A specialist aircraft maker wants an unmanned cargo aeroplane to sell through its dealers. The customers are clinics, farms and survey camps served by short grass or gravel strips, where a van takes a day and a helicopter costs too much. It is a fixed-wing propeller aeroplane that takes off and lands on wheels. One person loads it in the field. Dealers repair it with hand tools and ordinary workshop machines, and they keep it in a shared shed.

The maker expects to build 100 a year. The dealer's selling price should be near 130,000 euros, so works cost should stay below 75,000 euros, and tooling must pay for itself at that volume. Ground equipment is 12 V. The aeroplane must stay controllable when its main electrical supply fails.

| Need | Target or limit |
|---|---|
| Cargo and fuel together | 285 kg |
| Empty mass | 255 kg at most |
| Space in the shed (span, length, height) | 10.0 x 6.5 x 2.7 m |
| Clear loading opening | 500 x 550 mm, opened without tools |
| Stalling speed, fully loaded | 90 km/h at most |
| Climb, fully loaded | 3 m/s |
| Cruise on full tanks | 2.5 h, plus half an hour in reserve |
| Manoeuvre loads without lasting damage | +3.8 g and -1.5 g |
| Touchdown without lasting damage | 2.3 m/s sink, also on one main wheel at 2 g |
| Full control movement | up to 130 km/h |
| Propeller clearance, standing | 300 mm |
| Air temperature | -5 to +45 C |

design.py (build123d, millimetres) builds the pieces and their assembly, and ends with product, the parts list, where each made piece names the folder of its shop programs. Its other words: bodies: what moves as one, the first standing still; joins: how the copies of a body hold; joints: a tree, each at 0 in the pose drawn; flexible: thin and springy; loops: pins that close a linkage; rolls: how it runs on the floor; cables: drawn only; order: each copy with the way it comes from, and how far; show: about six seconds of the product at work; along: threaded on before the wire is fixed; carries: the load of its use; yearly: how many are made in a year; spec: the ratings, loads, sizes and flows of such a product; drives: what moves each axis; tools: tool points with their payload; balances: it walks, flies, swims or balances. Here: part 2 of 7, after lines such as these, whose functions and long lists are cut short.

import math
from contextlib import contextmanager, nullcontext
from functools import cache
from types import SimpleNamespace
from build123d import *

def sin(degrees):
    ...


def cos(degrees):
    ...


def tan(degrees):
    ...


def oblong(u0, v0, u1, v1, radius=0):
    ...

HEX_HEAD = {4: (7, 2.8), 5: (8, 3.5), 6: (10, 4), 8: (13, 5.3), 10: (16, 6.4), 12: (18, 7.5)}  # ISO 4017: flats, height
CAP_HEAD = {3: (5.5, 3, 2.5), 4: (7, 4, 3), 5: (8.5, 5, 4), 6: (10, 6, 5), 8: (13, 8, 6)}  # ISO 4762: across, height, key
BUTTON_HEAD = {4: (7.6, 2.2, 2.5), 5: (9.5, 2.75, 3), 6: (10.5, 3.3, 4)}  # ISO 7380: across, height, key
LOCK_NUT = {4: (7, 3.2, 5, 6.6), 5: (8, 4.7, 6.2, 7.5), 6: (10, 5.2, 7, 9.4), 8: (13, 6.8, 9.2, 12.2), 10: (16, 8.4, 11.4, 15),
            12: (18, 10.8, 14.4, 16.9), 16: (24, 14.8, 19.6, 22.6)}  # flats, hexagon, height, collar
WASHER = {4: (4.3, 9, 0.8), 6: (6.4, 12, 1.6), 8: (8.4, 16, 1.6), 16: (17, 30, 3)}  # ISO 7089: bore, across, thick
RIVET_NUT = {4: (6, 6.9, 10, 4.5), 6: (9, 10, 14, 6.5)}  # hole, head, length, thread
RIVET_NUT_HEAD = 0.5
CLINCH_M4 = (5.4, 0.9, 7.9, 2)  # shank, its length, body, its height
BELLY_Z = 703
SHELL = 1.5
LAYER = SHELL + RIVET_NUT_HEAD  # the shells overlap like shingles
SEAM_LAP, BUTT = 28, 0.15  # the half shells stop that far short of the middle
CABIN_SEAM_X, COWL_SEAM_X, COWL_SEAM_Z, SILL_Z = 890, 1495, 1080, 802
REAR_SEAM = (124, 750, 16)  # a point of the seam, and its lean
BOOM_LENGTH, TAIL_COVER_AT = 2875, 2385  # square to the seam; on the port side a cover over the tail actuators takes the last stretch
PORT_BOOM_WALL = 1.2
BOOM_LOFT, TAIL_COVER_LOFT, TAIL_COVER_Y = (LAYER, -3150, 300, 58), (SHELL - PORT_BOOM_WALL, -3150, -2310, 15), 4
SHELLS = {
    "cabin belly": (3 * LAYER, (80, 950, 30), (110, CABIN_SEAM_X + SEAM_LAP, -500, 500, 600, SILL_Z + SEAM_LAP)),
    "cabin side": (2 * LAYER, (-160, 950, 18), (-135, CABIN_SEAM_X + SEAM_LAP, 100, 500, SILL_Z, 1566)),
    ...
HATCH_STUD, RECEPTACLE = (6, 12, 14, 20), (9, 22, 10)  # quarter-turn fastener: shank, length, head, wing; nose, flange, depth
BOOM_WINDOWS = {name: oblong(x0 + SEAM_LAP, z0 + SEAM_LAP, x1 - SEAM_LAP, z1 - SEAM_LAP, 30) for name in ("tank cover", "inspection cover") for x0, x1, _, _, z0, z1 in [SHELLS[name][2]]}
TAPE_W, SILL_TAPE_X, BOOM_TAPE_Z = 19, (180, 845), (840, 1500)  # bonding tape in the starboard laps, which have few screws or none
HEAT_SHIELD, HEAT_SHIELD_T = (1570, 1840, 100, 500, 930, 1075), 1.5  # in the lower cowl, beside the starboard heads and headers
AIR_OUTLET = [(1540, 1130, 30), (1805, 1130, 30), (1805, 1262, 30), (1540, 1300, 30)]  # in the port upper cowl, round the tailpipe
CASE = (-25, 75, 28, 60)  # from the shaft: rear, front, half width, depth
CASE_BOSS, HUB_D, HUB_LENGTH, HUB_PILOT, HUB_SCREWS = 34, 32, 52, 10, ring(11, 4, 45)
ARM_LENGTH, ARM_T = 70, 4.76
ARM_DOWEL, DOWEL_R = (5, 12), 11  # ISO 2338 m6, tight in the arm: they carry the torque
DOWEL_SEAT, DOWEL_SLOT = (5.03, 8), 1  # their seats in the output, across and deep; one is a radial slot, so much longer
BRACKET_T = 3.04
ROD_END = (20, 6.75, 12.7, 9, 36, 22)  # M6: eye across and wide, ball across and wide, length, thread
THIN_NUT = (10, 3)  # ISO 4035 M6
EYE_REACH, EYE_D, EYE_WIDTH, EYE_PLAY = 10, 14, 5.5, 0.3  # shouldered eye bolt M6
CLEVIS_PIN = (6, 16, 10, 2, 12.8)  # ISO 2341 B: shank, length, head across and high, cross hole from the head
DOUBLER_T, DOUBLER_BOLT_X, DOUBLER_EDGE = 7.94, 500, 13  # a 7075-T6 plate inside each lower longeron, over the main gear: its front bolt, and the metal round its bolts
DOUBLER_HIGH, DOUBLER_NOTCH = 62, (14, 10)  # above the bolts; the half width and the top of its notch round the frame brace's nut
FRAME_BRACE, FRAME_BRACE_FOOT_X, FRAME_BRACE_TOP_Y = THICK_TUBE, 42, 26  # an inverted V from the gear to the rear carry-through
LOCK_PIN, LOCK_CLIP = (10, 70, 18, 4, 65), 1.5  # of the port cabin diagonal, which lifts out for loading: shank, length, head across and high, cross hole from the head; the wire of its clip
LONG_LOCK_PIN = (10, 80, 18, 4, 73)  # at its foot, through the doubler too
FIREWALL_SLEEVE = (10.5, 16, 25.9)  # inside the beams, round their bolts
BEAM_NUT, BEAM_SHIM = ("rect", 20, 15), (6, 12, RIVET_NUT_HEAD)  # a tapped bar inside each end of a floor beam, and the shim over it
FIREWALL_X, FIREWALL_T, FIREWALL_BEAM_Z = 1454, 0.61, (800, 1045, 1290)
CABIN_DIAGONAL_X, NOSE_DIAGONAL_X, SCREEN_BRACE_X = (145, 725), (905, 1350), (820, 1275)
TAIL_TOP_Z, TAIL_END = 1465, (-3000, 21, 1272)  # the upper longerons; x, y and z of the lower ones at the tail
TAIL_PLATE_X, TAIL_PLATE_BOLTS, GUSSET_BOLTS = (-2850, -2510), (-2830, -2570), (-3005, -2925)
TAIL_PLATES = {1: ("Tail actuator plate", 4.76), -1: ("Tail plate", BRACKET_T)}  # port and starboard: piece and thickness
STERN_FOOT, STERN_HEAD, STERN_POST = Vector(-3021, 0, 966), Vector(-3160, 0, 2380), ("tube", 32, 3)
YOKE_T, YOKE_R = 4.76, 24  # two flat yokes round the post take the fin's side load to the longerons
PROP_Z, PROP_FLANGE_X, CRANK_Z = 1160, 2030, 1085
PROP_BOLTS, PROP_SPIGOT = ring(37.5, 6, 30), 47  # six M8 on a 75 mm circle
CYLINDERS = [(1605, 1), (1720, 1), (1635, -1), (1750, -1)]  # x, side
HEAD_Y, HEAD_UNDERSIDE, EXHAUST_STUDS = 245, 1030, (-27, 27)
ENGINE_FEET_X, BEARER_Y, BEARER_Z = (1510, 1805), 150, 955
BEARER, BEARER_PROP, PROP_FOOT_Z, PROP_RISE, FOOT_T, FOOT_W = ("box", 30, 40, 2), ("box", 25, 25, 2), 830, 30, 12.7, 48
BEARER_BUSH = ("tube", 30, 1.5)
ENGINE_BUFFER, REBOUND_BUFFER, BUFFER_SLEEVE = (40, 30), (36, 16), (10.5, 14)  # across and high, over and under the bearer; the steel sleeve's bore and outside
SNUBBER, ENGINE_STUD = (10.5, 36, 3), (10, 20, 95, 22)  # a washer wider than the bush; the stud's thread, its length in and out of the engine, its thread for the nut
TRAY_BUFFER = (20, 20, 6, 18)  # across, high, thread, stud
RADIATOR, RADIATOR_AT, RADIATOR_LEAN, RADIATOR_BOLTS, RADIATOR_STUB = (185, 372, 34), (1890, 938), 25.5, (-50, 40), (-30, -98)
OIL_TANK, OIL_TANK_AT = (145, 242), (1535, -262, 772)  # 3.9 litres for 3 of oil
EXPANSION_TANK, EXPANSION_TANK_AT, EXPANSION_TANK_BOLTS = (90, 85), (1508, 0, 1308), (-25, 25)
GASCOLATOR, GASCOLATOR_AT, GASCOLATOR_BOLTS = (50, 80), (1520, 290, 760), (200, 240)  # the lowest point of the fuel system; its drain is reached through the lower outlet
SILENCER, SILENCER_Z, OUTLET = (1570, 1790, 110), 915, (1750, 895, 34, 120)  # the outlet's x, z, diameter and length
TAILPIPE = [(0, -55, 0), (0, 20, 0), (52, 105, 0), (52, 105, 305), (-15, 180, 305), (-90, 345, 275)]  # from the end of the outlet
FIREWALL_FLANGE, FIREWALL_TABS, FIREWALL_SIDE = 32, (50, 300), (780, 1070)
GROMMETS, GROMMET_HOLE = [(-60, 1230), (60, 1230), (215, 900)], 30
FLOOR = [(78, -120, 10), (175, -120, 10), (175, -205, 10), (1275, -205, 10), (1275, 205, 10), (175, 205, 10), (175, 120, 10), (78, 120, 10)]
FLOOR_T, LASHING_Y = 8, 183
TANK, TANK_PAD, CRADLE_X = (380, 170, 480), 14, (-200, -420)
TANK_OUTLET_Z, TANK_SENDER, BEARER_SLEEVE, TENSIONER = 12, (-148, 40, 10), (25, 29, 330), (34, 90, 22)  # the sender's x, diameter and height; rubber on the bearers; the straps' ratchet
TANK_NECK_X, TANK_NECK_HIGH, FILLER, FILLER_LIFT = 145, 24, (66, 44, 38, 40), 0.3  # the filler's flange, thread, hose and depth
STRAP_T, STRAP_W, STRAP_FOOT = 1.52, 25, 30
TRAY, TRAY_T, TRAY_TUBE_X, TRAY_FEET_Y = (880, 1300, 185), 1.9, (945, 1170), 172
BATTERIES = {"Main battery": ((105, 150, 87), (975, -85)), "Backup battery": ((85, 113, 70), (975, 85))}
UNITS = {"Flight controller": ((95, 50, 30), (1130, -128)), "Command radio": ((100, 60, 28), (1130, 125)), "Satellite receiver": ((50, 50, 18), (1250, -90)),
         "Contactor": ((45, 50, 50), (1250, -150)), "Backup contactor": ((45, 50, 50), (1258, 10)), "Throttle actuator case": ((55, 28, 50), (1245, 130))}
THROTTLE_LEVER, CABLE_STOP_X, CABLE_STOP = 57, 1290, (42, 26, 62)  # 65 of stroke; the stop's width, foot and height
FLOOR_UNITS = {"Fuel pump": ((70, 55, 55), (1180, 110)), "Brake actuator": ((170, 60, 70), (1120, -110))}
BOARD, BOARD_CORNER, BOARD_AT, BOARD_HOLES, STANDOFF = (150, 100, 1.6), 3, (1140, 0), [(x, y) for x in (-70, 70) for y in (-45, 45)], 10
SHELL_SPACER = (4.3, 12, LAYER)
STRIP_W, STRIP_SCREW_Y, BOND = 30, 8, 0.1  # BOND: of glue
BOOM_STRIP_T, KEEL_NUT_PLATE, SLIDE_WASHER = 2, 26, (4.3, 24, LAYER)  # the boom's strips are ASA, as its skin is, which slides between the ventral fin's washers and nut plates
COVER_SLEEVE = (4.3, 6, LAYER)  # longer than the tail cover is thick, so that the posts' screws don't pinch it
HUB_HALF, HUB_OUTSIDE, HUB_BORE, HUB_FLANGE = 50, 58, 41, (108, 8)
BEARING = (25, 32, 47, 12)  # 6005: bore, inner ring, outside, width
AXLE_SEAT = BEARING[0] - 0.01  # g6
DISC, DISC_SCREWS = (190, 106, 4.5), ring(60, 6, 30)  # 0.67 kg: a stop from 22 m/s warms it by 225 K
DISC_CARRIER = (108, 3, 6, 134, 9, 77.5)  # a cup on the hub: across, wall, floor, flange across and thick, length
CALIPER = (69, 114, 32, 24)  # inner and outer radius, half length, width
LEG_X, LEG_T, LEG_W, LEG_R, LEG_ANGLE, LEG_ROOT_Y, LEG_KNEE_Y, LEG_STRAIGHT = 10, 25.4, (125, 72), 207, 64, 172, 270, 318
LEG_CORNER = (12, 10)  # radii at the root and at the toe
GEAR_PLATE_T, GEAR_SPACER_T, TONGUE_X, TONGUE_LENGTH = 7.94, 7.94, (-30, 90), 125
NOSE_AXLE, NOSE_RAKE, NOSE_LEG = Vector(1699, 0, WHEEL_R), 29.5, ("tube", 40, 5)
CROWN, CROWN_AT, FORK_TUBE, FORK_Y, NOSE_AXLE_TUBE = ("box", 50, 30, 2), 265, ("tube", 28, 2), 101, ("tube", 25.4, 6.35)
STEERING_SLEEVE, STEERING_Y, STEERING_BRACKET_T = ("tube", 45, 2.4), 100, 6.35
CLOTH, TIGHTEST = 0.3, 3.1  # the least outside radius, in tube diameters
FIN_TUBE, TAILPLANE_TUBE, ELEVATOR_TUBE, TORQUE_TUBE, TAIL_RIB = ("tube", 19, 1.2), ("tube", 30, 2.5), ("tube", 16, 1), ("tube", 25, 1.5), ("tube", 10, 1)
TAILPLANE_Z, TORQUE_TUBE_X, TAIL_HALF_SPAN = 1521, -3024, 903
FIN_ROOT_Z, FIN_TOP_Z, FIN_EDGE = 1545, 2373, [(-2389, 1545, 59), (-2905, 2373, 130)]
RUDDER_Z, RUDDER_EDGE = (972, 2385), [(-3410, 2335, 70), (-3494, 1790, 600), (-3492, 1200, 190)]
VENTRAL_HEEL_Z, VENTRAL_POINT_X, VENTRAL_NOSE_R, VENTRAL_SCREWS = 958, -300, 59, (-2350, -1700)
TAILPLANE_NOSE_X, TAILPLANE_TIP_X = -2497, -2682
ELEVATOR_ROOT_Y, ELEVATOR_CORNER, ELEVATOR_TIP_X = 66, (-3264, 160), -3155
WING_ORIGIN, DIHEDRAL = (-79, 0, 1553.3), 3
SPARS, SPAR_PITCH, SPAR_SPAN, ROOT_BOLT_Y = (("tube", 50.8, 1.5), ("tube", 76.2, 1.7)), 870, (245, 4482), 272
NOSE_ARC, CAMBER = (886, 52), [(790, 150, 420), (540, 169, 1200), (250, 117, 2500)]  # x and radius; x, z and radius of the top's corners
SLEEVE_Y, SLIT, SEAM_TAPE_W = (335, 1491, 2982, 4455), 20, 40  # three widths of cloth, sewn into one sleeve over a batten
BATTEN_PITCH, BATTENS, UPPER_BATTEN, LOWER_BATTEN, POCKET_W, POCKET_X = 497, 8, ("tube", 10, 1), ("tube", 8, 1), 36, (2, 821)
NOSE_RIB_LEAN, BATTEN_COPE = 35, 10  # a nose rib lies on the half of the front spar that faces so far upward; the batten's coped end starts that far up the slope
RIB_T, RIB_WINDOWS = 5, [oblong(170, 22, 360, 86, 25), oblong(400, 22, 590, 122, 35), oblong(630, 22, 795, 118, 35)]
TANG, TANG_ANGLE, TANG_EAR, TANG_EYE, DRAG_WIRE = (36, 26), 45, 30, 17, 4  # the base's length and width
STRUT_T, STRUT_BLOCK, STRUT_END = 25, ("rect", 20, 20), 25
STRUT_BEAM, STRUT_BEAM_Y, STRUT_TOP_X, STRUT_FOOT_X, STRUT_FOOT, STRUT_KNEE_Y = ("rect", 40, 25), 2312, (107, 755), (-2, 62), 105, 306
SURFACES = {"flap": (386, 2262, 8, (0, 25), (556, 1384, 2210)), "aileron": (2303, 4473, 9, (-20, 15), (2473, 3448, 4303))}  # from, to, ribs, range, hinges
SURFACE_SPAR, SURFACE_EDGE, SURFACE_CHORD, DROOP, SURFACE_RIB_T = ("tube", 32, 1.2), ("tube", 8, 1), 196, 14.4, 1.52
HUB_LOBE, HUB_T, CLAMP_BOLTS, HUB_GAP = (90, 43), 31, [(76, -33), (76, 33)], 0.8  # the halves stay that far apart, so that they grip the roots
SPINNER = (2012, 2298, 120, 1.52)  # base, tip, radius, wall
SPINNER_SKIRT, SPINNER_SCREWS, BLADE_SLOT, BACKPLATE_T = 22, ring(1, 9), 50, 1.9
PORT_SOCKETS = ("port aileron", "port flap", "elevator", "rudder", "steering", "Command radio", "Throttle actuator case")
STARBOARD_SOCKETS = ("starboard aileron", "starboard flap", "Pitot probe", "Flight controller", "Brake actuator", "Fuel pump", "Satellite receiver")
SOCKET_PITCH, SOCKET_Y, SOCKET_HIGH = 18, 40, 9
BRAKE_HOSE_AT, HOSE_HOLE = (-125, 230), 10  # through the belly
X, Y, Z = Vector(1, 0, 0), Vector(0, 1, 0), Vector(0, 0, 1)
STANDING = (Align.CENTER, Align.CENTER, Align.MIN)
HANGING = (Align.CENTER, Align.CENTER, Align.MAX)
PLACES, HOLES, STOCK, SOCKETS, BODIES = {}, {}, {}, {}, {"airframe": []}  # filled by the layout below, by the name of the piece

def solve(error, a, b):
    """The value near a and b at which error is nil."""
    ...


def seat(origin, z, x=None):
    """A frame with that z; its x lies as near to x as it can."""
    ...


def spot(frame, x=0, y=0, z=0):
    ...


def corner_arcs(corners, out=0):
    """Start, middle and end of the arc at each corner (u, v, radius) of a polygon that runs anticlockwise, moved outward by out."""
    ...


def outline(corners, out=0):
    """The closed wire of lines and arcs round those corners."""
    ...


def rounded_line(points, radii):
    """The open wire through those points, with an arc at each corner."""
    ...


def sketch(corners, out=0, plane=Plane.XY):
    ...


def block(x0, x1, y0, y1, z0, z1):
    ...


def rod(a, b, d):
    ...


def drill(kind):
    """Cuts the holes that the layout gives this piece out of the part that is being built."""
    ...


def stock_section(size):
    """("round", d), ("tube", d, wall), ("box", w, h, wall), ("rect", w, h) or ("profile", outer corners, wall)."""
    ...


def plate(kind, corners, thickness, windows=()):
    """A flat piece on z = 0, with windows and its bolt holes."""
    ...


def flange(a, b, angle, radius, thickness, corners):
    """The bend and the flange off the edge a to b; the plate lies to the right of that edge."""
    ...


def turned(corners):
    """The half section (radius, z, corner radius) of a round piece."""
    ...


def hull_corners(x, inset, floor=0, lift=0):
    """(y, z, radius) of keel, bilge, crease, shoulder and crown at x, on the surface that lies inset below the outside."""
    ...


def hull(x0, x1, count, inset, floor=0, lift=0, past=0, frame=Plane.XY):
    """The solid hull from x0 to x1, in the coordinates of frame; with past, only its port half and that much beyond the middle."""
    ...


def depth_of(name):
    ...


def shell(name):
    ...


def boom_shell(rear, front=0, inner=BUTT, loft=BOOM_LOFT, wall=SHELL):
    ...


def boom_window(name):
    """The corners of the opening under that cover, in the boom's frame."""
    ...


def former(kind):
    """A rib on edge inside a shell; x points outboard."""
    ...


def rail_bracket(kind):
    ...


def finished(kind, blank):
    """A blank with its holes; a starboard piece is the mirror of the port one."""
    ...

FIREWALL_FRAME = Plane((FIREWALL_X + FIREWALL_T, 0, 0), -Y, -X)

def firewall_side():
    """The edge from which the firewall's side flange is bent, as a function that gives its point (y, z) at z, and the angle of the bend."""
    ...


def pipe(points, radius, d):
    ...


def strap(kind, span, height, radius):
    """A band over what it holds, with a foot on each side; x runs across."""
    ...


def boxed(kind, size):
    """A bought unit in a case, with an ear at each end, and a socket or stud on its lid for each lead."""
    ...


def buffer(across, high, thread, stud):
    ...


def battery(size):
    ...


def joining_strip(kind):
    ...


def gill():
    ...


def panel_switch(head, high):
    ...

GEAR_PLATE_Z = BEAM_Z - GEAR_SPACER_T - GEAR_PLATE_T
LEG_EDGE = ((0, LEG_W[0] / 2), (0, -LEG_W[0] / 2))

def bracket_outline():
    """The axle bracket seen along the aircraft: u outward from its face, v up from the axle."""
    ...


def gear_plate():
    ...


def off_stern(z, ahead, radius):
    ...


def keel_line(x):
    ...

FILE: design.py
@cache
def surfaces():
    """The tube of each tail surface, and the outline (x, z or y, radius) of its frame."""
    tight, ahead, astern = TIGHTEST * FIN_TUBE[1], STERN_POST[1] / 2 + WASHER[6][2], -STERN_POST[1] / 2 - 2 * EYE_REACH
    heel = solve(lambda z: keel_line(off_stern(z, ahead, 0)[0]) - z, 1200, 1250)
    spar, front = TORQUE_TUBE_X + TORQUE_TUBE[1] / 2 + 2 * EYE_REACH, TORQUE_TUBE_X - TORQUE_TUBE[1] / 2 - WASHER[6][2]
    tip, small = [(TAILPLANE_TIP_X, TAIL_HALF_SPAN, 110), (spar, TAIL_HALF_SPAN, TIGHTEST * TAILPLANE_TUBE[1])], TIGHTEST * ELEVATOR_TUBE[1]
    return {
        "fin": (FIN_TUBE, [off_stern(FIN_ROOT_Z, ahead, tight), *FIN_EDGE, off_stern(FIN_TOP_Z, ahead, tight)]),
        "rudder": (FIN_TUBE, [off_stern(RUDDER_Z[0], astern, tight), off_stern(RUDDER_Z[1], astern, tight), *RUDDER_EDGE]),
        "ventral fin": (FIN_TUBE, [off_stern(VENTRAL_HEEL_Z, ahead, tight), (VENTRAL_POINT_X, keel_line(VENTRAL_POINT_X), VENTRAL_NOSE_R), off_stern(heel, ahead, tight)]),
        "tailplane": (TAILPLANE_TUBE, [(x, -y, r) for x, y, r in tip[::-1]] + [(TAILPLANE_NOSE_X, 0, 150)] + tip),
        "elevator": (ELEVATOR_TUBE, [(*ELEVATOR_CORNER, small), (front, ELEVATOR_ROOT_Y - 20, small), (front, TAIL_HALF_SPAN, small), (ELEVATOR_TIP_X, TAIL_HALF_SPAN, small)]),
    }


def bent_frame(kind, name):
    """One length of tube, bent round and butt-welded."""
    size, corners = surfaces()[name]
    path = Plane.XZ * outline(corners, -size[1] / 2)
    with BuildPart() as frame:
        sweep(Plane(path @ 0, z_dir=path % 0) * stock_section(size), path)
        drill(kind)
    return frame.part


def pillow(name, out, skirt=3):
    """The shape that the cloth takes over one face of a frame, toward -y."""
    size, corners = surfaces()[name]
    with BuildPart() as pad:
        extrude(sketch(corners, out, Plane.XZ.offset(-skirt)), size[1] / 2 + out + skirt, dir=-Y)
        fillet(pad.edges().group_by(Axis.Y)[0], size[1] / 2 + out)
    return pad.part


def cover(kind, name, face):
    """Cloth stretched over one face and glued round the tube."""
    with BuildPart() as cloth:
        add(pillow(name, CLOTH))
        add(pillow(name, 0), mode=Mode.SUBTRACT)
        split(bisect_by=Plane.XZ, keep=Keep.TOP)
        if face > 0:
            mirror(about=Plane.XZ, mode=Mode.REPLACE)
        drill(kind)
    return cloth.part


WING = seat(Vector(*WING_ORIGIN), Vector(0, -sin(DIHEDRAL), cos(DIHEDRAL)))
SPAN = WING.y_dir


def spar_point(k, y):
    return spot(WING, k * SPAR_PITCH, y, SPARS[k][1] / 2)


def between_spars(x, y):
    return spar_point(0, y) + CHORD * x


def end_corner(x, radius, toward):
    """The corner on the underside whose arc has its centre at x."""
    way = math.copysign(1, x - toward[0])
    return solve(lambda u: way * (u - x) - radius / math.tan(math.atan2(toward[1], way * (u - toward[0])) / 2), x + way * 200, x + way * 210), 0, radius


AEROFOIL = [end_corner(0, SPARS[0][1] / 2, CAMBER[-1]), end_corner(*NOSE_ARC, CAMBER[0]), *CAMBER]
CHORD = (spar_point(1, 0) - spar_point(0, 0)).normalized()
CHORD_LENGTH = (spar_point(1, 0) - spar_point(0, 0)).length
STRUT_KNEE = Vector(sum(TONGUE_X) / 2, STRUT_KNEE_Y, GEAR_PLATE_Z + GEAR_PLATE_T)
# both struts lie under the gear plate's tongue and on the strut beam
STRUT_SLOPE = solve(lambda a: (STRUT_KNEE - spar_point(0, STRUT_BEAM_Y)).dot(CHORD.cross(Vector(0, cos(a), sin(a))).normalized()) - STRUT_BEAM[2] / 2 - STRUT_T - GEAR_PLATE_T, 25, 27)
STRUT_UP = CHORD.cross(Vector(0, cos(STRUT_SLOPE), sin(STRUT_SLOPE))).normalized()
STRUT_OUT = STRUT_UP.cross(CHORD)
SURFACE_RIB = [(6, -14.5), (SURFACE_CHORD - 1.5, -3.4), (SURFACE_CHORD - 1.5, 3.4), (6, 14.5)]


def strut_line(k):
    foot = STRUT_KNEE - STRUT_UP * (GEAR_PLATE_T + STRUT_T) + STRUT_OUT * STRUT_FOOT + CHORD * (STRUT_FOOT_X[k] - STRUT_KNEE.X)
    return [p + STRUT_UP * (STRUT_T / 2) for p in (foot, between_spars(STRUT_TOP_X[k], STRUT_BEAM_Y) + STRUT_UP * (STRUT_BEAM[2] / 2))]


def to_underside(point, way):
    """x and y at which that line passes through the wing's underside."""
    point, way = point - WING.origin, way.normalized()
    point -= way * (point.dot(WING.z_dir) / way.dot(WING.z_dir))
    return point.X, point.dot(SPAN)


def strut_window(k):
    """The middle of a strut's patch, and the opening round the strut from there."""
    foot, top = strut_line(k)
    way, frame = top - foot, seat(top, top - foot, CHORD)
    x, y = (round(c) for c in to_underside(spot(frame, -6), way))
    corners = [to_underside(spot(frame, u, v), way) for u, v in ((24, -16), (24, 16), (-14, 16), (-42, 5), (-42, -5), (-14, -16))]
    return (x, y), [(u - x, v - y, r) for (u, v), r in zip(corners, (12, 12, 25, 5, 5, 25))][::-1]


def upright(kind, corners, thickness, windows=()):
    """A flat piece in the plane y = 0, which serves on both sides."""
    with BuildPart() as flat:
        extrude(sketch(corners, plane=Plane.XZ), thickness / 2, both=True)
        for window in windows:
            extrude(sketch(window, plane=Plane.XZ), thickness, both=True, mode=Mode.SUBTRACT)
        drill(kind)
    return flat.part


def wrap(corners, inside, thickness, length, keep):
    """Sheet wrapped round a section, inside off it: the part that lies within the polygon keep."""
    with BuildPart() as sheet:
        with BuildSketch(Plane.XZ):
            add(sketch(corners, inside + thickness))
            add(sketch(corners, inside), mode=Mode.SUBTRACT)
            add(sketch(keep), mode=Mode.INTERSECT)
        extrude(amount=length / 2, both=True)
    return sheet.part


@cache
def wing_sleeve(k):
    r, (y0, y1) = SPARS[0][1] / 2, SLEEVE_Y[k:k + 2]
    keep = [(0, r), (-2 * r, r - SLIT), (-2 * r, -10), (1000, -10), (1000, 200), (-2 * r, 200), (-2 * r, r + SLIT)]
    with BuildPart() as cloth:
        add(wrap(AEROFOIL, 0, CLOTH, y1 - y0, keep))
        for corners, on_top in CLOTH_WINDOWS:
            if y0 < corners[0][1] < y1:
                extrude(sketch([(c[0], c[1] - (y0 + y1) / 2, c[2]) for c in corners], plane=Plane.XY.offset(20)), 200, dir=Z if on_top else -Z, mode=Mode.SUBTRACT)
    return cloth.part


def wing_rib(kind, windows):
    r = SPARS[0][1] / 2
    with BuildPart() as rib:
        with BuildSketch(Plane.XZ):
            add(sketch(AEROFOIL, -BOND))
            for k, size in enumerate(SPARS):
                with Locations((k * SPAR_PITCH, size[1] / 2)):
                    Circle(size[1] / 2 + BOND, mode=Mode.SUBTRACT)
            for corners in (oblong(-2 * r, -5, r / 2, 4 * r), oblong(SPAR_PITCH - 18, -5, SPAR_PITCH + 18, 20), *windows):
                add(sketch(corners), mode=Mode.SUBTRACT)
        extrude(amount=RIB_T / 2, both=True)
    return rib.part


def batten_line():
    """The upper batten's centre line, from the rear spar over the top to its bed in the nose rib."""
    rear, nose, shoulder, crest, back = corner_arcs(AEROFOIL, -UPPER_BATTEN[1] / 2)
    start = rear[0] + (back[2] - rear[0]).normalized() * BATTEN_COPE
    return [Edge.make_line(start, back[2]), Edge.make_three_point_arc(*back[::-1]), Edge.make_line(back[0], crest[2]), Edge.make_three_point_arc(*crest[::-1]),
            Edge.make_line(crest[0], shoulder[2]), Edge.make_three_point_arc(*shoulder[::-1]), Edge.make_line(shoulder[0], nose[2])]


def surface_section():
    """The inside of a flap's or aileron's cloth, round its two tubes."""
    big, small = SURFACE_SPAR[1] / 2, SURFACE_EDGE[1] / 2
    lean = math.degrees(math.asin((big - small) / SURFACE_CHORD))
    high = big / tan(45 - lean / 2)
    return [(-big, -high, big), (big / sin(lean), 0, small), (-big, high, big)]


def surface_cover(name):
    y0, y1 = SURFACES[name][:2]
    return wrap(surface_section(), 0, CLOTH, y1 - y0 - BRACKET_T, [(0, 0), (-32, -15), (-32, -30), (250, -30), (250, 30), (-32, 30), (-32, 15)])


def surface_rib(kind, corners, thickness):
    with BuildPart() as rib:
        with BuildSketch(Plane.XZ):
            add(sketch(corners))
            for x, size in ((0, SURFACE_SPAR), (SURFACE_CHORD, SURFACE_EDGE)):
                with Locations((x, 0)):
                    Circle(size[1] / 2 + BOND, mode=Mode.SUBTRACT)
        extrude(amount=thickness / 2, both=True)
        drill(kind)
    return rib.part


def tang_edge(end):
    return (end * TANG[0] / 2, end * TANG[1] / 2), (end * TANG[0] / 2, -end * TANG[1] / 2)


def spar_cap(k, across, high):
    bore = SPARS[k][1] / 2 - SPARS[k][2] - BOND
    with BuildPart() as cap:
        revolve(turned([(bore - 2, -6), (bore, -6), (bore, 0), (across / 2, 0), (across / 2, high, high - 3), (0, high), (0, high - 2), (across / 2 - 2, high - 2, high - 5), (across / 2 - 2, 2), (bore - 2, 2)]), Axis.Z)
    return cap.part


def spun(corners, thickness):
    """The wall outside a mandrel's line, given from the axis outward as (radius, z, corner radius)."""
    points = [Vector(*c[:2]) for c in corners]
    ways = [(b - a).normalized() for a, b in zip(points, points[1:])]
    outside = [p + (u + v).cross(Z) * (thickness / (1 + u.dot(v))) for p, u, v in zip(points, ways[:1] + ways, ways + ways[-1:])]
    grown = [0, *(c[2] + math.copysign(thickness, u.cross(v).Z) for c, u, v in zip(corners[1:], ways, ways[1:])), 0]
    return turned([*corners, *((p.X, p.Y, r) for p, r in zip(outside[::-1], grown[::-1]))])


def spinner_line():
    """The spinner's inside, from its tip: an ogive with a short skirt."""
    base, tip, radius, wall = SPINNER
    return [(0, wall, 0), (10, wall, 12), (radius - wall, 128, 330), (radius - wall, tip - base, 0)]


def backplate_line():
    return [(PROP_SPIGOT / 2 + 0.1, BACKPLATE_T, 0), (SPINNER[2] - SPINNER[3] - RIVET_NUT_HEAD - BACKPLATE_T, BACKPLATE_T, 3), (SPINNER[2] - SPINNER[3] - RIVET_NUT_HEAD - BACKPLATE_T, SPINNER_SKIRT, 0)]


def hub_outline():
    length, half = HUB_LOBE
    lobe = [(half / tan(60), -half, 12), (length, -half, 10), (length, half, 10)]
    return [(u * cos(a) - v * sin(a), u * sin(a) + v * cos(a), r) for a in (0, 120, 240) for u, v, r in lobe]


def board_sockets():
    return {name: ((k - 3) * SOCKET_PITCH, y) for names, y in ((PORT_SOCKETS, SOCKET_Y), (STARBOARD_SOCKETS, -SOCKET_Y)) for k, name in enumerate(names)}


# Standard parts
@cache
def make_bolt(d, length):
    with BuildPart() as part:
        with BuildSketch():
            RegularPolygon(HEX_HEAD[d][0] / 2, 6, major_radius=False)
        extrude(amount=HEX_HEAD[d][1])
        Cylinder(d / 2, length, align=HANGING)
    return part.part


@cache
def make_cap_screw(d, length):
    across, height, key = CAP_HEAD[d]
    with BuildPart() as part:
        Cylinder(across / 2, height, align=STANDING)
        Cylinder(d / 2, length, align=HANGING)
        with BuildSketch(Plane.XY.offset(height)):
            RegularPolygon(key / 2, 6, major_radius=False)
        extrude(amount=-height / 2, mode=Mode.SUBTRACT)
    return part.part


@cache
def make_button_screw(d, length):
    across, height, key = BUTTON_HEAD[d]
    with BuildPart() as part:
        revolve(turned([(0, -length), (d / 2, -length), (d / 2, 0), (across / 2, 0), (across / 2, height, 0.8 * height), (0, height)]), Axis.Z)
        with BuildSketch(Plane.XY.offset(height)):
            RegularPolygon(key / 2, 6, major_radius=False)
        extrude(amount=-0.6 * height, mode=Mode.SUBTRACT)
    return part.part


@cache
def make_lock_nut(d):
    flats, hexagon, height, collar = LOCK_NUT[d]
    with BuildPart() as part:
        with BuildSketch():
            RegularPolygon(flats / 2, 6, major_radius=False)
        extrude(amount=hexagon)
        Cylinder(collar / 2, height, align=STANDING)
        Hole(d / 2)
    return part.part


@cache
def make_sleeve(bore, across, length):
    with BuildPart() as part:
        Cylinder(across / 2, length, align=STANDING)
        Hole(bore / 2)
    return part.part


@cache
def make_rivet_nut(d):
    bore, head, length, thread = RIVET_NUT[d]
    with BuildPart() as part:
        revolve(turned([(d / 2, -length), (bore / 2 - 0.05, -length), (bore / 2 - 0.05, 0), (head / 2, 0), (head / 2, RIVET_NUT_HEAD),
                        (d / 2 + 0.35, RIVET_NUT_HEAD), (d / 2 + 0.35, thread - length), (d / 2, thread - length)]), Axis.Z)
    return part.part


def tube_plug(size, across, high):
    """A domed plug; its shank is 3 % larger than the tube's bore."""
    r = size[1] / 2 - size[2]
    with BuildPart() as part:
        revolve(turned([(0, -r), (r - 1, -r), (1.03 * r, 2 - r), (1.03 * r, 0), (across / 2, 0), (across / 2, high, 0.95 * high), (0, high)]), Axis.Z)
    return part.part


@cache
def make_clinch_nut():
    shank, shank_length, across, height = CLINCH_M4
    with BuildPart() as part:
        Cylinder(across / 2, height, align=STANDING)
        Cylinder(shank / 2, shank_length, align=HANGING)
        Hole(2)
    return part.part


# Shells
@cache
def make_port_boom_shell():
    with BuildPart() as skin:
        add(boom_shell(TAIL_COVER_AT, wall=PORT_BOOM_WALL))
        for name in BOOM_WINDOWS:
            extrude(sketch(boom_window(name), plane=Plane.XZ), 500, dir=Y, mode=Mode.SUBTRACT)
        drill("Port boom shell")
    return skin.part


@cache
def make_starboard_boom_shell():
    return finished("Starboard boom shell", boom_shell(BOOM_LENGTH))


@cache
def make_tail_cover():
    return finished("Tail cover", boom_shell(BOOM_LENGTH, TAIL_COVER_AT - SEAM_LAP, TAIL_COVER_Y, TAIL_COVER_LOFT))


@cache
def make_cargo_hatch():
    return finished("Cargo hatch", shell("cargo hatch"))


@cache
def make_cabin_belly():
    return finished("Cabin belly", shell("cabin belly"))


@cache
def make_door_frame():
    return finished("Door frame", shell("door frame"))


@cache
def make_tank_cover():
    return finished("Tank cover", shell("tank cover"))

@cache
def make_inspection_cover():
    return finished("Inspection cover", shell("inspection cover"))


@cache
def make_side_former_a():
    return former("Side former A")


@cache
def make_side_former_b():
    return former("Side former B")


@cache
def make_hatch_former_a():
    return former("Hatch former A")


@cache
def make_hatch_former_b():
    return former("Hatch former B")


@cache
def make_boom_former_a():
    return former("Boom former A")


@cache
def make_boom_former_b():
    return former("Boom former B")


@cache
def make_boom_former_c():
    return former("Boom former C")


@cache
def make_rail_bracket_a():
    return rail_bracket("Rail bracket A")


@cache
def make_rail_bracket_b():
    return rail_bracket("Rail bracket B")


@cache
def make_keel_nut_plate():
    return plate("Keel nut plate", oblong(*[-KEEL_NUT_PLATE / 2] * 2, *[KEEL_NUT_PLATE / 2] * 2, 4), STRAP_T)


@cache
def make_slide_washer():
    return make_sleeve(*SLIDE_WASHER)


@cache
def make_hatch_stud():
    d, length, head, wing = HATCH_STUD
    with BuildPart() as stud:
        revolve(turned([(0, -length), (d / 2, -length), (d / 2, 0), (head / 2, 0), (head / 2, 3, 2), (0, 3)]), Axis.Z)
        extrude(sketch(oblong(-wing / 2, 2, wing / 2, 13, 4), plane=Plane.XZ), 1, both=True)
    return stud.part


@cache
def make_hatch_receptacle():
    (nose, across, depth), bore = RECEPTACLE, HATCH_STUD[0] / 2
    with BuildPart() as receptacle:
        revolve(turned([(bore, -depth), (nose / 2 + 1, -depth), (nose / 2 + 1, -1), (across / 2, -1), (across / 2, 0), (nose / 2, 0), (nose / 2, LAYER), (bore, LAYER)]), Axis.Z)
    return receptacle.part


def lap_tape(name, corners):
    """The tape that fills a starboard lap over that shell, within those corners as seen from the side."""
    with BuildPart() as tape:
        add(hull(*SHELLS[name][1], depth_of(name) - RIVET_NUT_HEAD))
        extrude(sketch(corners, plane=Plane.XZ), 500, dir=-Y, mode=Mode.INTERSECT)
        add(hull(*SHELLS[name][1], depth_of(name)), mode=Mode.SUBTRACT)
    return tape.part


@cache
def make_sill_tape():
    middle = SILL_Z + SEAM_LAP / 2
    return lap_tape("cabin belly", oblong(SILL_TAPE_X[0], middle - TAPE_W / 2, SILL_TAPE_X[1], middle + TAPE_W / 2))


@cache
def make_boom_tape():
    low, high = ((REAR_SEAM[0] - (z - REAR_SEAM[1]) * tan(REAR_SEAM[2]) - SEAM_LAP / 2, z) for z in BOOM_TAPE_Z)
    return lap_tape("cabin side", [(x + edge * TAPE_W / 2, z) for (x, z), edge in ((low, -1), (low, 1), (high, 1), (high, -1))])


@cache
def make_heat_shield():
    inside = depth_of("lower cowl") + SHELL + BOND
    with BuildPart() as mat:
        add(hull(*SHELLS["lower cowl"][1], inside, lift=200))
        add(block(*HEAT_SHIELD), mode=Mode.INTERSECT)
        add(hull(*SHELLS["lower cowl"][1], inside + HEAT_SHIELD_T, lift=200), mode=Mode.SUBTRACT)
        mirror(about=Plane.XZ, mode=Mode.REPLACE)
    return mat.part


@cache
def make_starboard_cabin_side():
    return finished("Starboard cabin side", shell("cabin side"))


@cache
def make_cabin_roof():
    return finished("Cabin roof", shell("cabin roof"))


@cache
def make_nose_belly():
    return finished("Nose belly", shell("nose belly"))


@cache
def make_lower_cowl():
    return finished("Lower cowl", shell("lower cowl"))


@cache
def make_starboard_upper_cowl():
    return finished("Starboard upper cowl", shell("upper cowl"))


@cache
def make_port_upper_cowl():
    with BuildPart() as cowl:
        add(shell("upper cowl"))
        extrude(sketch(AIR_OUTLET, plane=Plane.XZ), 500, dir=Y, mode=Mode.SUBTRACT)
        drill("Port upper cowl")
    return cowl.part


# Actuators, pushrods and hinges
@cache
def make_fast_actuator_case():
    return actuator_case("Fast actuator case")


@cache
def make_fast_actuator_output():
    return actuator_output("Fast actuator output")


@cache
def make_slow_actuator_case():
    return actuator_case("Slow actuator case")


@cache
def make_slow_actuator_output():
    return actuator_output("Slow actuator output")


@cache
def make_steering_actuator_case():
    return actuator_case("Steering actuator case")


@cache
def make_steering_actuator_output():
    return actuator_output("Steering actuator output")


def actuator_case(kind):
    rear, front, half, depth = CASE
    with BuildPart() as case:
        extrude(sketch(oblong(rear, -half, front, half, 5)), depth, dir=-Z)
        Cylinder(CASE_BOSS / 2, 2.5, align=STANDING)
        add(rod((front, 0, -depth / 2), (front + 10, 0, -depth / 2), 14))  # keyed M12 socket: 12 V and CAN
        Cylinder(10.05, 24, mode=Mode.SUBTRACT)
        drill(kind)
    return case.part


def actuator_output(kind):
    with BuildPart() as hub:
        revolve(turned([(0, -11.9), (10, -11.9), (10, 3), (HUB_D / 2, 3), (HUB_D / 2, HUB_LENGTH), (HUB_PILOT / 2, HUB_LENGTH), (HUB_PILOT / 2, HUB_LENGTH + 3), (0, HUB_LENGTH + 3)]), Axis.Z)
        with BuildSketch(Plane.XY.offset(HUB_LENGTH)):
            with Locations((DOWEL_R, 0)):
                Circle(DOWEL_SEAT[0] / 2)
            with Locations((-DOWEL_R, 0)):
                SlotCenterToCenter(DOWEL_SLOT, DOWEL_SEAT[0])
        extrude(amount=-DOWEL_SEAT[1], mode=Mode.SUBTRACT)
        drill(kind)
    return hub.part


def lever(hub, tip):
    """The outline of an arm along x, round its hub and its tip."""
    return [(-hub, -hub, hub - 1), (hub / 2, -hub, hub), (ARM_LENGTH + tip, -tip, tip - 1), (ARM_LENGTH + tip, tip, tip - 1), (hub / 2, hub, hub), (-hub, hub, hub - 1)]


@cache
def make_actuator_arm():
    return plate("Actuator arm", lever(19, 10), ARM_T)


@cache
def make_arm_dowel():
    with BuildPart() as pin:
        Cylinder(ARM_DOWEL[0] / 2, ARM_DOWEL[1], align=STANDING)
        chamfer(pin.edges().filter_by(GeomType.CIRCLE), 0.5)
    return pin.part


@cache
def make_rod_end_body():
    across, wide, ball, _, length, thread = ROD_END
    with BuildPart() as body:
        add(rod((0, -wide / 2, 0), (0, wide / 2, 0), across))
        fillet(body.edges().filter_by(GeomType.CIRCLE), 1)
        revolve(turned([(0, -length), (2.3, -length), (3, 1 - length), (3, thread - length), (3.36, -11), (3.48, -8.2), (0, -8.2)]), Axis.Z)
        for end in (1, -1):
            add(rod((0, end * wide * 0.45, 0), (0, end * wide, 0), 14.9), mode=Mode.SUBTRACT)
        Sphere(ball / 2 + 0.03, mode=Mode.SUBTRACT)
    return body.part


@cache
def make_rod_end_ball():
    with BuildPart() as ball:
        Sphere(ROD_END[2] / 2)
        Box(ROD_END[2], ROD_END[3], ROD_END[2], mode=Mode.INTERSECT)
        add(rod((0, -ROD_END[3], 0), (0, ROD_END[3], 0), 6), mode=Mode.SUBTRACT)
    return ball.part


@cache
def make_jam_nut():
    with BuildPart() as nut:
        with BuildSketch():
            RegularPolygon(THIN_NUT[0] / 2, 6, major_radius=False)
            Circle(3, mode=Mode.SUBTRACT)
        extrude(amount=THIN_NUT[1])
    return nut.part


@cache
def make_hinge_eye(length):
    with BuildPart() as eye:
        with BuildSketch(Plane.XZ):
            with Locations((0, EYE_REACH)):
                Circle(EYE_D / 2)
            Rectangle(7, EYE_REACH, align=(Align.CENTER, Align.MIN))
            with Locations((0, EYE_REACH)):
                Circle(3.1, mode=Mode.SUBTRACT)
        extrude(amount=EYE_WIDTH / 2, both=True)
        Cylinder(5.5, 1.5, align=STANDING)
        Cylinder(3, length, align=HANGING)
    return eye.part


@cache
def make_clevis_pin():
    return headed_pin(*CLEVIS_PIN)


def headed_pin(d, length, head, height, cross):
    with BuildPart() as pin:
        revolve(turned([(0, -length), (d / 2 - 0.8, -length), (d / 2, 2 - length), (d / 2, 0), (head / 2, 0), (head / 2, height - 1), (head / 2 - 1, height), (0, height)]), Axis.Z)
        add(rod((0, -d, -cross), (0, d, -cross), 1.6), mode=Mode.SUBTRACT)
    return pin.part


@cache
def make_split_pin():
    with BuildPart() as pin:
        with BuildSketch(Plane.XZ):
            Polygon((-0.55, 0.5), (-0.55, -6.3), (-5, -8.8), (-4.7, -9.3), (0, -6.7), (4.7, -9.3), (5, -8.8), (0.55, -6.3), (0.55, 0.5), align=None)
            with Locations((0, 1.7)):
                Circle(1.35)
                Circle(0.7, mode=Mode.SUBTRACT)
        extrude(amount=0.45, both=True)
    return pin.part


# Frame
def side_plate(kind, thickness):
    (x0, x1), low, high = TAIL_PLATE_X, [along_bar(tail_lower[1], x=x).Z - 12 for x in TAIL_PLATE_X], TAIL_TOP_Z + 11
    with BuildPart() as part:
        extrude(sketch([(x0, low[0], 8), (x1, low[1], 8), (x1, high, 8), (x0, high, 8)], plane=Plane.XZ), thickness / 2, both=True)
        extrude(sketch([(x0 + 35, low[0] + 30, 15), (x1 - 35, low[1] + 40, 15), (x1 - 35, 1340, 15), (x0 + 35, 1325, 15)], plane=Plane.XZ), thickness, both=True, mode=Mode.SUBTRACT)
        drill(kind)
    return part.part


@cache
def make_tail_actuator_plate():
    return side_plate(*TAIL_PLATES[1])


@cache
def make_tail_plate():
    return side_plate(*TAIL_PLATES[-1])


def yoke(kind, drilled=True):
    """A plate across the ends of two longerons, with an eye round the stern post; x points forward from the post."""
    with BuildPart() as part:
        extrude(sketch([(-YOKE_R, -YOKE_R, YOKE_R - 2), (YOKES[kind], -38, 6), (YOKES[kind], 38, 6), (-YOKE_R, YOKE_R, YOKE_R - 2)]), YOKE_T, dir=Z)
        if drilled:
            drill(kind)
    return part.part


@cache
def make_upper_yoke():
    return yoke("Upper yoke")


@cache
def make_lower_yoke():
    return yoke("Lower yoke")


@cache
def make_beam_shim():
    return make_sleeve(*BEAM_SHIM)


@cache
def make_lock_pin():
    return headed_pin(*LOCK_PIN)


@cache
def make_long_lock_pin():
    return headed_pin(*LONG_LOCK_PIN)


@cache
def make_longeron_doubler():
    """It takes the main leg's pitching moment past the upright bolt holes of the lower longeron; the origin lies on the line of its bolts."""
    edge, (half, notch), foot = DOUBLER_EDGE, DOUBLER_NOTCH, FRAME_BRACE_FOOT_X
    front = DOUBLER_BOLT_X + edge
    return upright("Longeron doubler", [(-edge, -edge, 8), (foot - half, -edge, 3), (foot - half, notch, 12), (foot + half, notch, 12), (foot + half, -edge, 3), (front, -edge, 8), (front, edge, 8),
                                        (CABIN_DIAGONAL_X[0], DOUBLER_HIGH, 50), (foot - half, DOUBLER_HIGH, 30), (-edge, 2 * edge, 15)], DOUBLER_T)


@cache
def make_lock_clip():
    hump = (LOCK_PIN[0] + LOCK_CLIP) / 2 + 0.05
    corner = hump * tan(30)
    path = rounded_line([(14, 0), (-24, 0), (-24, 10), (-14, 10), (-corner - 2.8, hump - 2.8 * tan(60)), (-corner, hump), (corner, hump), (corner + 2.8, hump - 2.8 * tan(60)), (13, 7)],
                        [4.5, 4.5, 4.5, 1.2, 5, 5, 1.2])
    with BuildPart() as clip:
        sweep(Plane(path @ 0, z_dir=path % 0) * stock_section(("round", LOCK_CLIP)), path)
    return clip.part


def gusset(kind):
    """A plate across the ends of two longerons, with a tab on the stern post; x points forward from the bend."""
    with BuildPart() as part:
        extrude(sketch([(0, -30), (GUSSETS[kind][0], -38, 6), (GUSSETS[kind][0], 38, 6), (0, 30)]), BRACKET_T, dir=Z)
        add(flange((0, -30), (0, 30), GUSSETS[kind][1], 4, BRACKET_T, [(0, 0), (60, 0), (45, 46, 6), (15, 46, 6)]))
        drill(kind)
    return part.part


@cache
def make_upper_gusset():
    return gusset("Upper gusset")


@cache
def make_lower_gusset():
    return gusset("Lower gusset")


# Engine installation
@cache
def make_mount_foot():
    return plate("Mount foot", oblong(FIREWALL_BEAM_Z[0] - 20, -FOOT_W / 2, FIREWALL_BEAM_Z[1] + 20, FOOT_W / 2, 8), FOOT_T)


@cache
def make_radiator_tab():
    return plate("Radiator tab", oblong(RADIATOR_BOLTS[0] - 12, -FOOT_W / 2, RADIATOR_BOLTS[1] + 12, FOOT_W / 2, 6), BRACKET_T)


@cache
def make_engine_buffer():
    (across, high), bore, spigot = ENGINE_BUFFER, BUFFER_SLEEVE[1] / 2, BEARER_BUSH[1] / 2 - BEARER_BUSH[2]
    with BuildPart() as mount:
        revolve(turned([(bore, 1 - BEARER[1]), (spigot - 1, 1 - BEARER[1]), (spigot, 2 - BEARER[1]), (spigot, 0), (across / 2, 0), (across / 2, high, 3), (bore, high)]), Axis.Z)
    return mount.part


@cache
def make_rebound_buffer():
    return make_sleeve(BUFFER_SLEEVE[1], *REBOUND_BUFFER)


@cache
def make_buffer_sleeve():
    return make_sleeve(*BUFFER_SLEEVE, BUFFER_STACK)


@cache
def make_snubbing_washer():
    return make_sleeve(*SNUBBER)


@cache
def make_engine_stud():
    d, inside, outside, _ = ENGINE_STUD
    with BuildPart() as stud:
        with Locations((0, 0, inside)):
            Cylinder(d / 2, inside + outside, align=HANGING)
        chamfer(stud.edges().filter_by(GeomType.CIRCLE), 0.8)
    return stud.part


@cache
def make_tray_buffer():
    return buffer(*TRAY_BUFFER)


@cache
def make_firewall_beam_sleeve():
    return make_sleeve(*FIREWALL_SLEEVE)


@cache
def make_hose_grommet():
    return grommet(HOSE_HOLE, 5.5, SHELL + 0.2)


@cache
def make_grommet():
    return grommet(GROMMET_HOLE, 22, FIREWALL_T)


@cache
def make_firewall():
    edge, angle = firewall_side()
    bilge, crease, shoulder = hull_corners(FIREWALL_X, 3 * LAYER)[1:4]
    low = BELLY_Z + 2 * LAYER + 1 + FIREWALL_T
    right = [(*edge(low), bilge[2]), (*edge(crease[1]), crease[2]), shoulder]
    with BuildPart() as wall:
        extrude(sketch(right + [(-y, z, r) for y, z, r in right[::-1]]), FIREWALL_T, dir=Z)
        for a, b, bend in (((FIREWALL_TABS[1], low), (FIREWALL_TABS[0], low), 90), (edge(FIREWALL_SIDE[1]), edge(FIREWALL_SIDE[0]), angle)):
            length = math.dist(a, b)
            for start, end in ((a, b), ((-b[0], b[1]), (-a[0], a[1]))):
                add(flange(start, end, bend, 1, FIREWALL_T, [(0, 0), (length, 0), (length, FIREWALL_FLANGE, 5), (0, FIREWALL_FLANGE, 5)]))
        drill("Firewall")
    return wall.part


@cache
def make_engine():
    with BuildPart() as engine:
        extrude(sketch(oblong(-105, 1020, 105, 1170, 45), plane=Plane.YZ.offset(1530)), 320, dir=X)  # crankcase
        add(rod((1472, 0, CRANK_Z + 20), (1530, 0, CRANK_Z + 20), 160))  # generator and ignition
        extrude(sketch([(-50, 1045, 40), (50, 1045, 40), (85, 1240, 65), (-85, 1240, 65)], plane=Plane.YZ.offset(1850)), 95, dir=X)  # gearbox
        add(rod((1945, 0, PROP_Z), (1985, 0, PROP_Z), 80))
        add(rod((1985, 0, PROP_Z), (1950, 0, PROP_Z), 45.1), mode=Mode.SUBTRACT)
        add(rod((1790, 70, 1195), (1890, 70, 1195), 76))  # oil filter
        add(block(1580, 1700, -50, 50, 1165, 1235))  # ignition modules
        add(rod((1480, -95, 1160), (1580, -95, 1160), 60))  # starter
        for x, side in CYLINDERS:
            add(rod((x, 0, CRANK_Z), (x, side * 205, CRANK_Z), 92))
            add([rod((x, side * y, CRANK_Z), (x, side * (y + 3), CRANK_Z), 108) for y in range(115, 195, 12)])
            extrude(sketch(oblong(x - 52, HEAD_UNDERSIDE, x + 52, 1138, 14), plane=Plane.XZ.offset(-side * 205)), 60, dir=Y * side)  # head and rocker cover
            extrude(sketch(oblong(x - 32, CRANK_Z - 42, x + 32, CRANK_Z + 42, 18), plane=Plane.XZ.offset(-side * 265)), 23, dir=Y * side)
        for side in (1, -1):
            add(rod((1490, side * 165, 1215), (1570, side * 165, 1215), 70))  # carburettor and inlet pipe
            add(pipe([(1560, side * 165, 1215), (1650, side * 235, 1215), (1650, side * 235, 1130)], 40, 38))
            for x in ENGINE_FEET_X:
                add(block(x - 25, x + 25, *sorted((side * 40, side * (BEARER_Y + 25))), ENGINE_FOOT_Z, ENGINE_FOOT_Z + 50))
        drill("Engine")
    return engine.part


@cache
def make_propeller_shaft():
    with BuildPart() as shaft:
        revolve(turned([(0, -79.9), (22.5, -79.9), (22.5, -18), (50, -18), (50, 0), (PROP_SPIGOT / 2, 0), (PROP_SPIGOT / 2, 9), (PROP_SPIGOT / 2 - 1, 10), (0, 10)]), Axis.Z)
        drill("Propeller shaft")
    return shaft.part


@cache
def make_exhaust():
    x0, x1, d = SILENCER
    with BuildPart() as exhaust:
        add(rod((x0, 0, SILENCER_Z), (x1, 0, SILENCER_Z), d))
        fillet(exhaust.edges().filter_by(GeomType.CIRCLE), 12)
        add(rod((OUTLET[0], 0, OUTLET[1]), (OUTLET[0], OUTLET[3], OUTLET[1]), OUTLET[2]))
        for x, side in CYLINDERS:
            add(pipe([(x, side * HEAD_Y, HEAD_UNDERSIDE - 2), (x, side * HEAD_Y, 995), (x, side * 60, 995), (x, side * 10, SILENCER_Z + 10)], 25, 30))
            extrude(sketch(oblong(x - 37, side * HEAD_Y - 18, x + 37, side * HEAD_Y + 18, 12), plane=Plane.XY.offset(HEAD_UNDERSIDE)), 6, dir=-Z)
        drill("Exhaust")
    return exhaust.part


@cache
def make_tailpipe():
    with BuildPart() as tailpipe:
        add(pipe(TAILPIPE, 45, OUTLET[2] + 2.4))
        add(rod((0, -45, 0), (0, -20, 0), OUTLET[2] + 5))  # band and its screw
        add(rod((-16, -32.5, -22), (16, -32.5, -22), 11))
        add(pipe(TAILPIPE, 45, OUTLET[2]), mode=Mode.SUBTRACT)
    return tailpipe.part


@cache
def make_radiator():
    high, wide, deep = RADIATOR
    with BuildPart() as radiator:
        extrude(sketch(oblong(-high / 2, -wide / 2, high / 2, wide / 2, 10)), deep, dir=-Z)
        with GridLocations(0, wide / 3, 1, 2):  # joints of the three cores
            Box(high, 2, 3, mode=Mode.SUBTRACT)
        add([rod((RADIATOR_STUB[0], y, -deep), (RADIATOR_STUB[0], y, -deep - 20), 22) for y in (-RADIATOR_STUB[1], RADIATOR_STUB[1])])
        drill("Radiator")
    return radiator.part


@cache
def make_oil_tank():
    (d, high), (x, y, z) = OIL_TANK, OIL_TANK_AT
    with BuildPart() as tank:
        add(rod((x, y, z), (x, y, z + high), d))
        fillet(tank.edges().filter_by(GeomType.CIRCLE), 20)
        add(rod((x, y, z + high), (x, y, z + high + 12), 44))
        add(block(FIREWALL_FRAME.origin.X, FIREWALL_FRAME.origin.X + 10, y + 25, y + 55, FIREWALL_BEAM_Z[0] - 14, FIREWALL_BEAM_Z[1] + 14))
        add(block(FIREWALL_FRAME.origin.X + 2, x, y + 28, y + 52, z + 60, z + 125))
        drill("Oil tank")
    return tank.part


@cache
def make_expansion_tank():
    (d, high), (x, y, z), wall = EXPANSION_TANK, EXPANSION_TANK_AT, FIREWALL_FRAME.origin.X
    with BuildPart() as tank:
        add(rod((x, y, z), (x, y, z + high), d))
        fillet(tank.edges().filter_by(GeomType.CIRCLE), 12)
        add(rod((x, y, z + high), (x, y, z + high + 14), 46))  # pressure cap
        add(rod((x, y, z + 20), (x + d / 2 + 10, y, z + 20), 14))
        add(block(wall, wall + 3, y - 37, y + 37, FIREWALL_BEAM_Z[2] - 14, z + 50))
        add(block(wall + 2, x, y - 12, y + 12, z + 15, z + 50))
        drill("Expansion tank")
    return tank.part


@cache
def make_gascolator():
    (d, high), (x, y, z), wall = GASCOLATOR, GASCOLATOR_AT, FIREWALL_FRAME.origin.X
    with BuildPart() as bowl:
        revolve(turned([(0, -18), (6, -18), (6, 0), (d / 2, 0, 10), (d / 2, high, 2), (0, high)]).moved(Pos(x, y, z)), Axis((x, y, z), Z))  # the drain cock is at the bottom
        add(block(wall, wall + 3, GASCOLATOR_BOLTS[0] - 12, GASCOLATOR_BOLTS[1] + 24, FIREWALL_BEAM_Z[0] - 14, z + high))
        add(block(wall + 2, x, GASCOLATOR_BOLTS[1] + 14, y, z + high - 18, z + high))
        drill("Gascolator")
    return bowl.part


def grommet(across, bore, t):
    r, lip = across / 2, 0.54 * across
    with BuildPart() as part:
        revolve(turned([(bore / 2, -t - 3, 1), (lip, -t - 3, 1), (lip, -t), (r, -t), (r, 0), (r + 3, 0), (r + 3, 3, 1), (bore / 2, 3, 1)]), Axis.Z)
    return part.part


# Cargo floor, tanks and avionics
@cache
def make_cargo_floor():
    return plate("Cargo floor", FLOOR, FLOOR_T)


@cache
def make_tank_strap():
    wide, long, deep = TENSIONER
    with BuildPart() as band:
        add(strap("Tank strap", 2 * TANK[1], TANK[2] + TANK_LIFT, 30))
        with Locations((TANK[1] + STRAP_T / 2 + deep / 2, 0, TANK[2] / 3)):
            Box(deep, wide, long)
    return band.part


@cache
def make_bearer_sleeve():
    return make_sleeve(*BEARER_SLEEVE)


@cache
def make_main_battery_strap():
    return strap("Main battery strap", BATTERIES["Main battery"][0][0], BATTERIES["Main battery"][0][2], 3)


@cache
def make_backup_battery_strap():
    return strap("Backup battery strap", BATTERIES["Backup battery"][0][0], BATTERIES["Backup battery"][0][2], 3)


@cache
def make_power_board():
    return plate("Power board", oblong(-BOARD[0] / 2, -BOARD[1] / 2, BOARD[0] / 2, BOARD[1] / 2, BOARD_CORNER), BOARD[2])


@cache
def make_filler_nut():
    return make_sleeve(FILLER[1], FILLER[1] + 12, 5)


@cache
def make_main_battery():
    return battery(BATTERIES["Main battery"][0])


@cache
def make_backup_battery():
    return battery(BATTERIES["Backup battery"][0])


@cache
def make_flight_controller():
    return boxed("Flight controller", UNITS["Flight controller"][0])


@cache
def make_command_radio():
    return boxed("Command radio", UNITS["Command radio"][0])


@cache
def make_satellite_receiver():
    return boxed("Satellite receiver", UNITS["Satellite receiver"][0])


@cache
def make_contactor():
    return boxed("Contactor", UNITS["Contactor"][0])


@cache
def make_backup_contactor():
    return boxed("Backup contactor", UNITS["Backup contactor"][0])


@cache
def make_throttle_actuator_case():
    return boxed("Throttle actuator case", UNITS["Throttle actuator case"][0])


@cache
def make_fuel_pump():
    return boxed("Fuel pump", FLOOR_UNITS["Fuel pump"][0])


@cache
def make_brake_actuator():
    return boxed("Brake actuator", FLOOR_UNITS["Brake actuator"][0])


@cache
def make_fuel_tank():
    length, width, height = TANK
    with BuildPart() as tank:
        extrude(sketch(oblong(-width / 2, 0, width / 2, height, 30), plane=Plane.YZ), length / 2, both=True)
        fillet(tank.edges().group_by(Axis.X)[0] + tank.edges().group_by(Axis.X)[-1], 24)
        add(rod((TANK_NECK_X, 0, height - 10), (TANK_NECK_X, 0, height + TANK_NECK_HIGH), FILLER[2]))
        with Locations((0, 0, 0), (0, 0, height)):  # pads that lie between the bearers, and between the straps
            Box(round((cradles[0].top.origin - cradles[1].top.origin).length - BEARER_SLEEVE[1], 1), width - 70, 2 * TANK_PAD)
        add(rod((length / 2 - 30, 0, TANK_OUTLET_Z), (length / 2 + 15, 0, TANK_OUTLET_Z), 12))  # outlet, at the lowest corner
        add(rod((TANK_SENDER[0], 0, height - 10), (TANK_SENDER[0], 0, height + TANK_SENDER[2]), TANK_SENDER[1]))
    return tank.part


@cache
def make_fuel_filler():
    across, thread, hose, depth = FILLER
    with BuildPart() as filler:
        revolve(turned([(0, -depth), (hose / 2, -depth), (hose / 2, -depth / 2), (thread / 2, -depth / 2), (thread / 2, 0), (across / 2, 0), (across / 2, 4, 3), (0, 4)]), Axis.Z)
        with Locations((0, 0, 4)):  # slot for the key
            Box(30, 4, 4, mode=Mode.SUBTRACT)
    return filler.part


@cache
def make_cable_stop():
    width, foot, height = CABLE_STOP
    with BuildPart() as stop:
        extrude(sketch([(-foot, -width / 2, 5), (0, -width / 2), (0, width / 2), (-foot, width / 2, 5)]), BRACKET_T, dir=Z)
        add(flange((0, width / 2), (0, -width / 2), 90, 4, BRACKET_T, [(0, 0), (width, 0), (width, height, 8), (0, height, 8)]))
        drill("Cable stop")
    return stop.part


@cache
def make_lashing_eye():
    with BuildPart() as eye:
        Cylinder(10, 5, align=STANDING)
        Cylinder(3, 22, align=HANGING)
        with Locations(Location((0, 0, 19), (90, 0, 0))):
            Torus(14, 3.5)
    return eye.part


@cache
def make_avionics_tray():
    x0, x1, half = TRAY
    with BuildPart() as tray:
        extrude(sketch(oblong(x0, -half, x1, half)), TRAY_T, dir=Z)
        for a, b in (((x0, half), (x1, half)), ((x1, -half), (x0, -half))):
            add(flange(a, b, 90, 2, TRAY_T, [(0, 0), (x1 - x0, 0), (x1 - x0, 18, 6), (0, 18, 6)]))
        drill("Avionics tray")
    return tray.part


@cache
def make_throttle_actuator_lever():
    with BuildPart() as part:
        Cylinder(5, 5, align=STANDING)
        extrude(sketch([(-9, -9, 8), (THROTTLE_LEVER + 6, -5, 4), (THROTTLE_LEVER + 6, 5, 4), (-9, 9, 8)], plane=Plane.XY.offset(5)), 4, dir=Z)
    return part.part


@cache
def make_standoff():
    with BuildPart() as part:
        with BuildSketch():
            RegularPolygon(5.5 / 2, 6, major_radius=False)
            Circle(1.5, mode=Mode.SUBTRACT)
        extrude(amount=STANDOFF)
    return part.part


# Joining strips, gills and switches
@cache
def make_keel_strip():
    return joining_strip("Keel strip")


@cache
def make_spine_strip():
    return joining_strip("Spine strip")


@cache
def make_cowl_strip():
    return joining_strip("Cowl strip")


@cache
def make_cowl_nose_strip():
    return joining_strip("Cowl nose strip")


@cache
def make_port_gill():
    return finished("Port gill", gill())


@cache
def make_starboard_gill():
    return finished("Starboard gill", gill())


@cache
def make_shell_spacer():
    return make_sleeve(*SHELL_SPACER)


@cache
def make_cover_sleeve():
    return make_sleeve(*COVER_SLEEVE)


@cache
def make_stop_button():
    return panel_switch(40, 30)


@cache
def make_master_switch():
    return panel_switch(24, 22)


@cache
def make_switch_nut():
    return make_sleeve(22, 29, 5)


# Landing gear
@cache
def make_port_gear_plate():
    return finished("Port gear plate", gear_plate())


@cache
def make_starboard_gear_plate():
    return finished("Starboard gear plate", gear_plate())


@cache
def make_gear_spacer():
    return make_sleeve(13, 28, GEAR_SPACER_T)


@cache
def make_torque_plate():
    return plate("Torque plate", [(-34, -24, 10), (25, -24, 30), (CALIPER[1], -CALIPER[2], 8), (CALIPER[1], CALIPER[2], 8), (25, 24, 30), (-34, 24, 10)], ARM_T)


@cache
def make_leg_collar():
    return make_sleeve(NOSE_LEG[1] + 0.3, 48, ARM_T)


@cache
def make_steering_arm():
    return plate("Steering arm", lever(29, 10), ARM_T)


@cache
def make_nose_axle():
    return make_sleeve(NOSE_AXLE_TUBE[1] - 2 * NOSE_AXLE_TUBE[2], AXLE_SEAT, STOCK["Nose axle"][1])


@cache
def make_steering_bracket():
    return plate("Steering bracket", oblong(CASE[0] - 7, -32, CASE[1] + 7, 64, 8), STEERING_BRACKET_T)


@cache
def make_fork_plug():
    return tube_plug(FORK_TUBE, FORK_TUBE[1], 3)


@cache
def make_bearing_inner_ring():
    return make_sleeve(BEARING[0], BEARING[1], BEARING[3])


@cache
def make_bearing_outer_ring():
    return make_sleeve(BEARING[1], BEARING[2], BEARING[3])


@cache
def make_disc_carrier():
    across, wall, floor, flange_d, flange_t, length = DISC_CARRIER
    bore, r, spigot = HUB_OUTSIDE / 2 + 0.05, across / 2, DISC[1] / 2 - 0.1
    with BuildPart() as carrier:
        revolve(turned([(bore + 0.5, 0), (r - 0.5, 0), (r, 0.5), (r, length - flange_t), (flange_d / 2, length - flange_t), (flange_d / 2, length), (spigot, length),
                        (spigot, length + 2.5), (spigot - 0.5, length + 3), (r - wall, length + 3), (r - wall, floor), (bore, floor), (bore, 0.5)]), Axis.Z)
        drill("Disc carrier")
    return carrier.part

@cache
def make_main_leg():
    """A spring of flat bar, bent in O temper, then solution-treated and aged to T6; its flanks are milled after that, and it is shot-peened."""
    taper, (root, toe) = (LEG_W[0] - LEG_W[1]) / 2, LEG_CORNER
    with BuildPart() as leg:
        extrude(sketch([(LEG_ROOT_Y - LEG_KNEE_Y, -LEG_W[0] / 2, root), *LEG_EDGE[::-1], (LEG_ROOT_Y - LEG_KNEE_Y, LEG_W[0] / 2, root)]), LEG_T, dir=Z)
        add(flange(*LEG_EDGE, -LEG_ANGLE, LEG_R, LEG_T, [(0, 0), (LEG_W[0], 0), (LEG_W[0] - taper, LEG_STRAIGHT, toe), (taper, LEG_STRAIGHT, toe)]))
        drill("Main leg")
    return leg.part


@cache
def make_axle_bracket():
    with BuildPart() as bracket:
        extrude(sketch(bracket_outline(), plane=Plane.XZ), LEG_W[1] / 2, both=True)
        drill("Axle bracket")
    return bracket.part
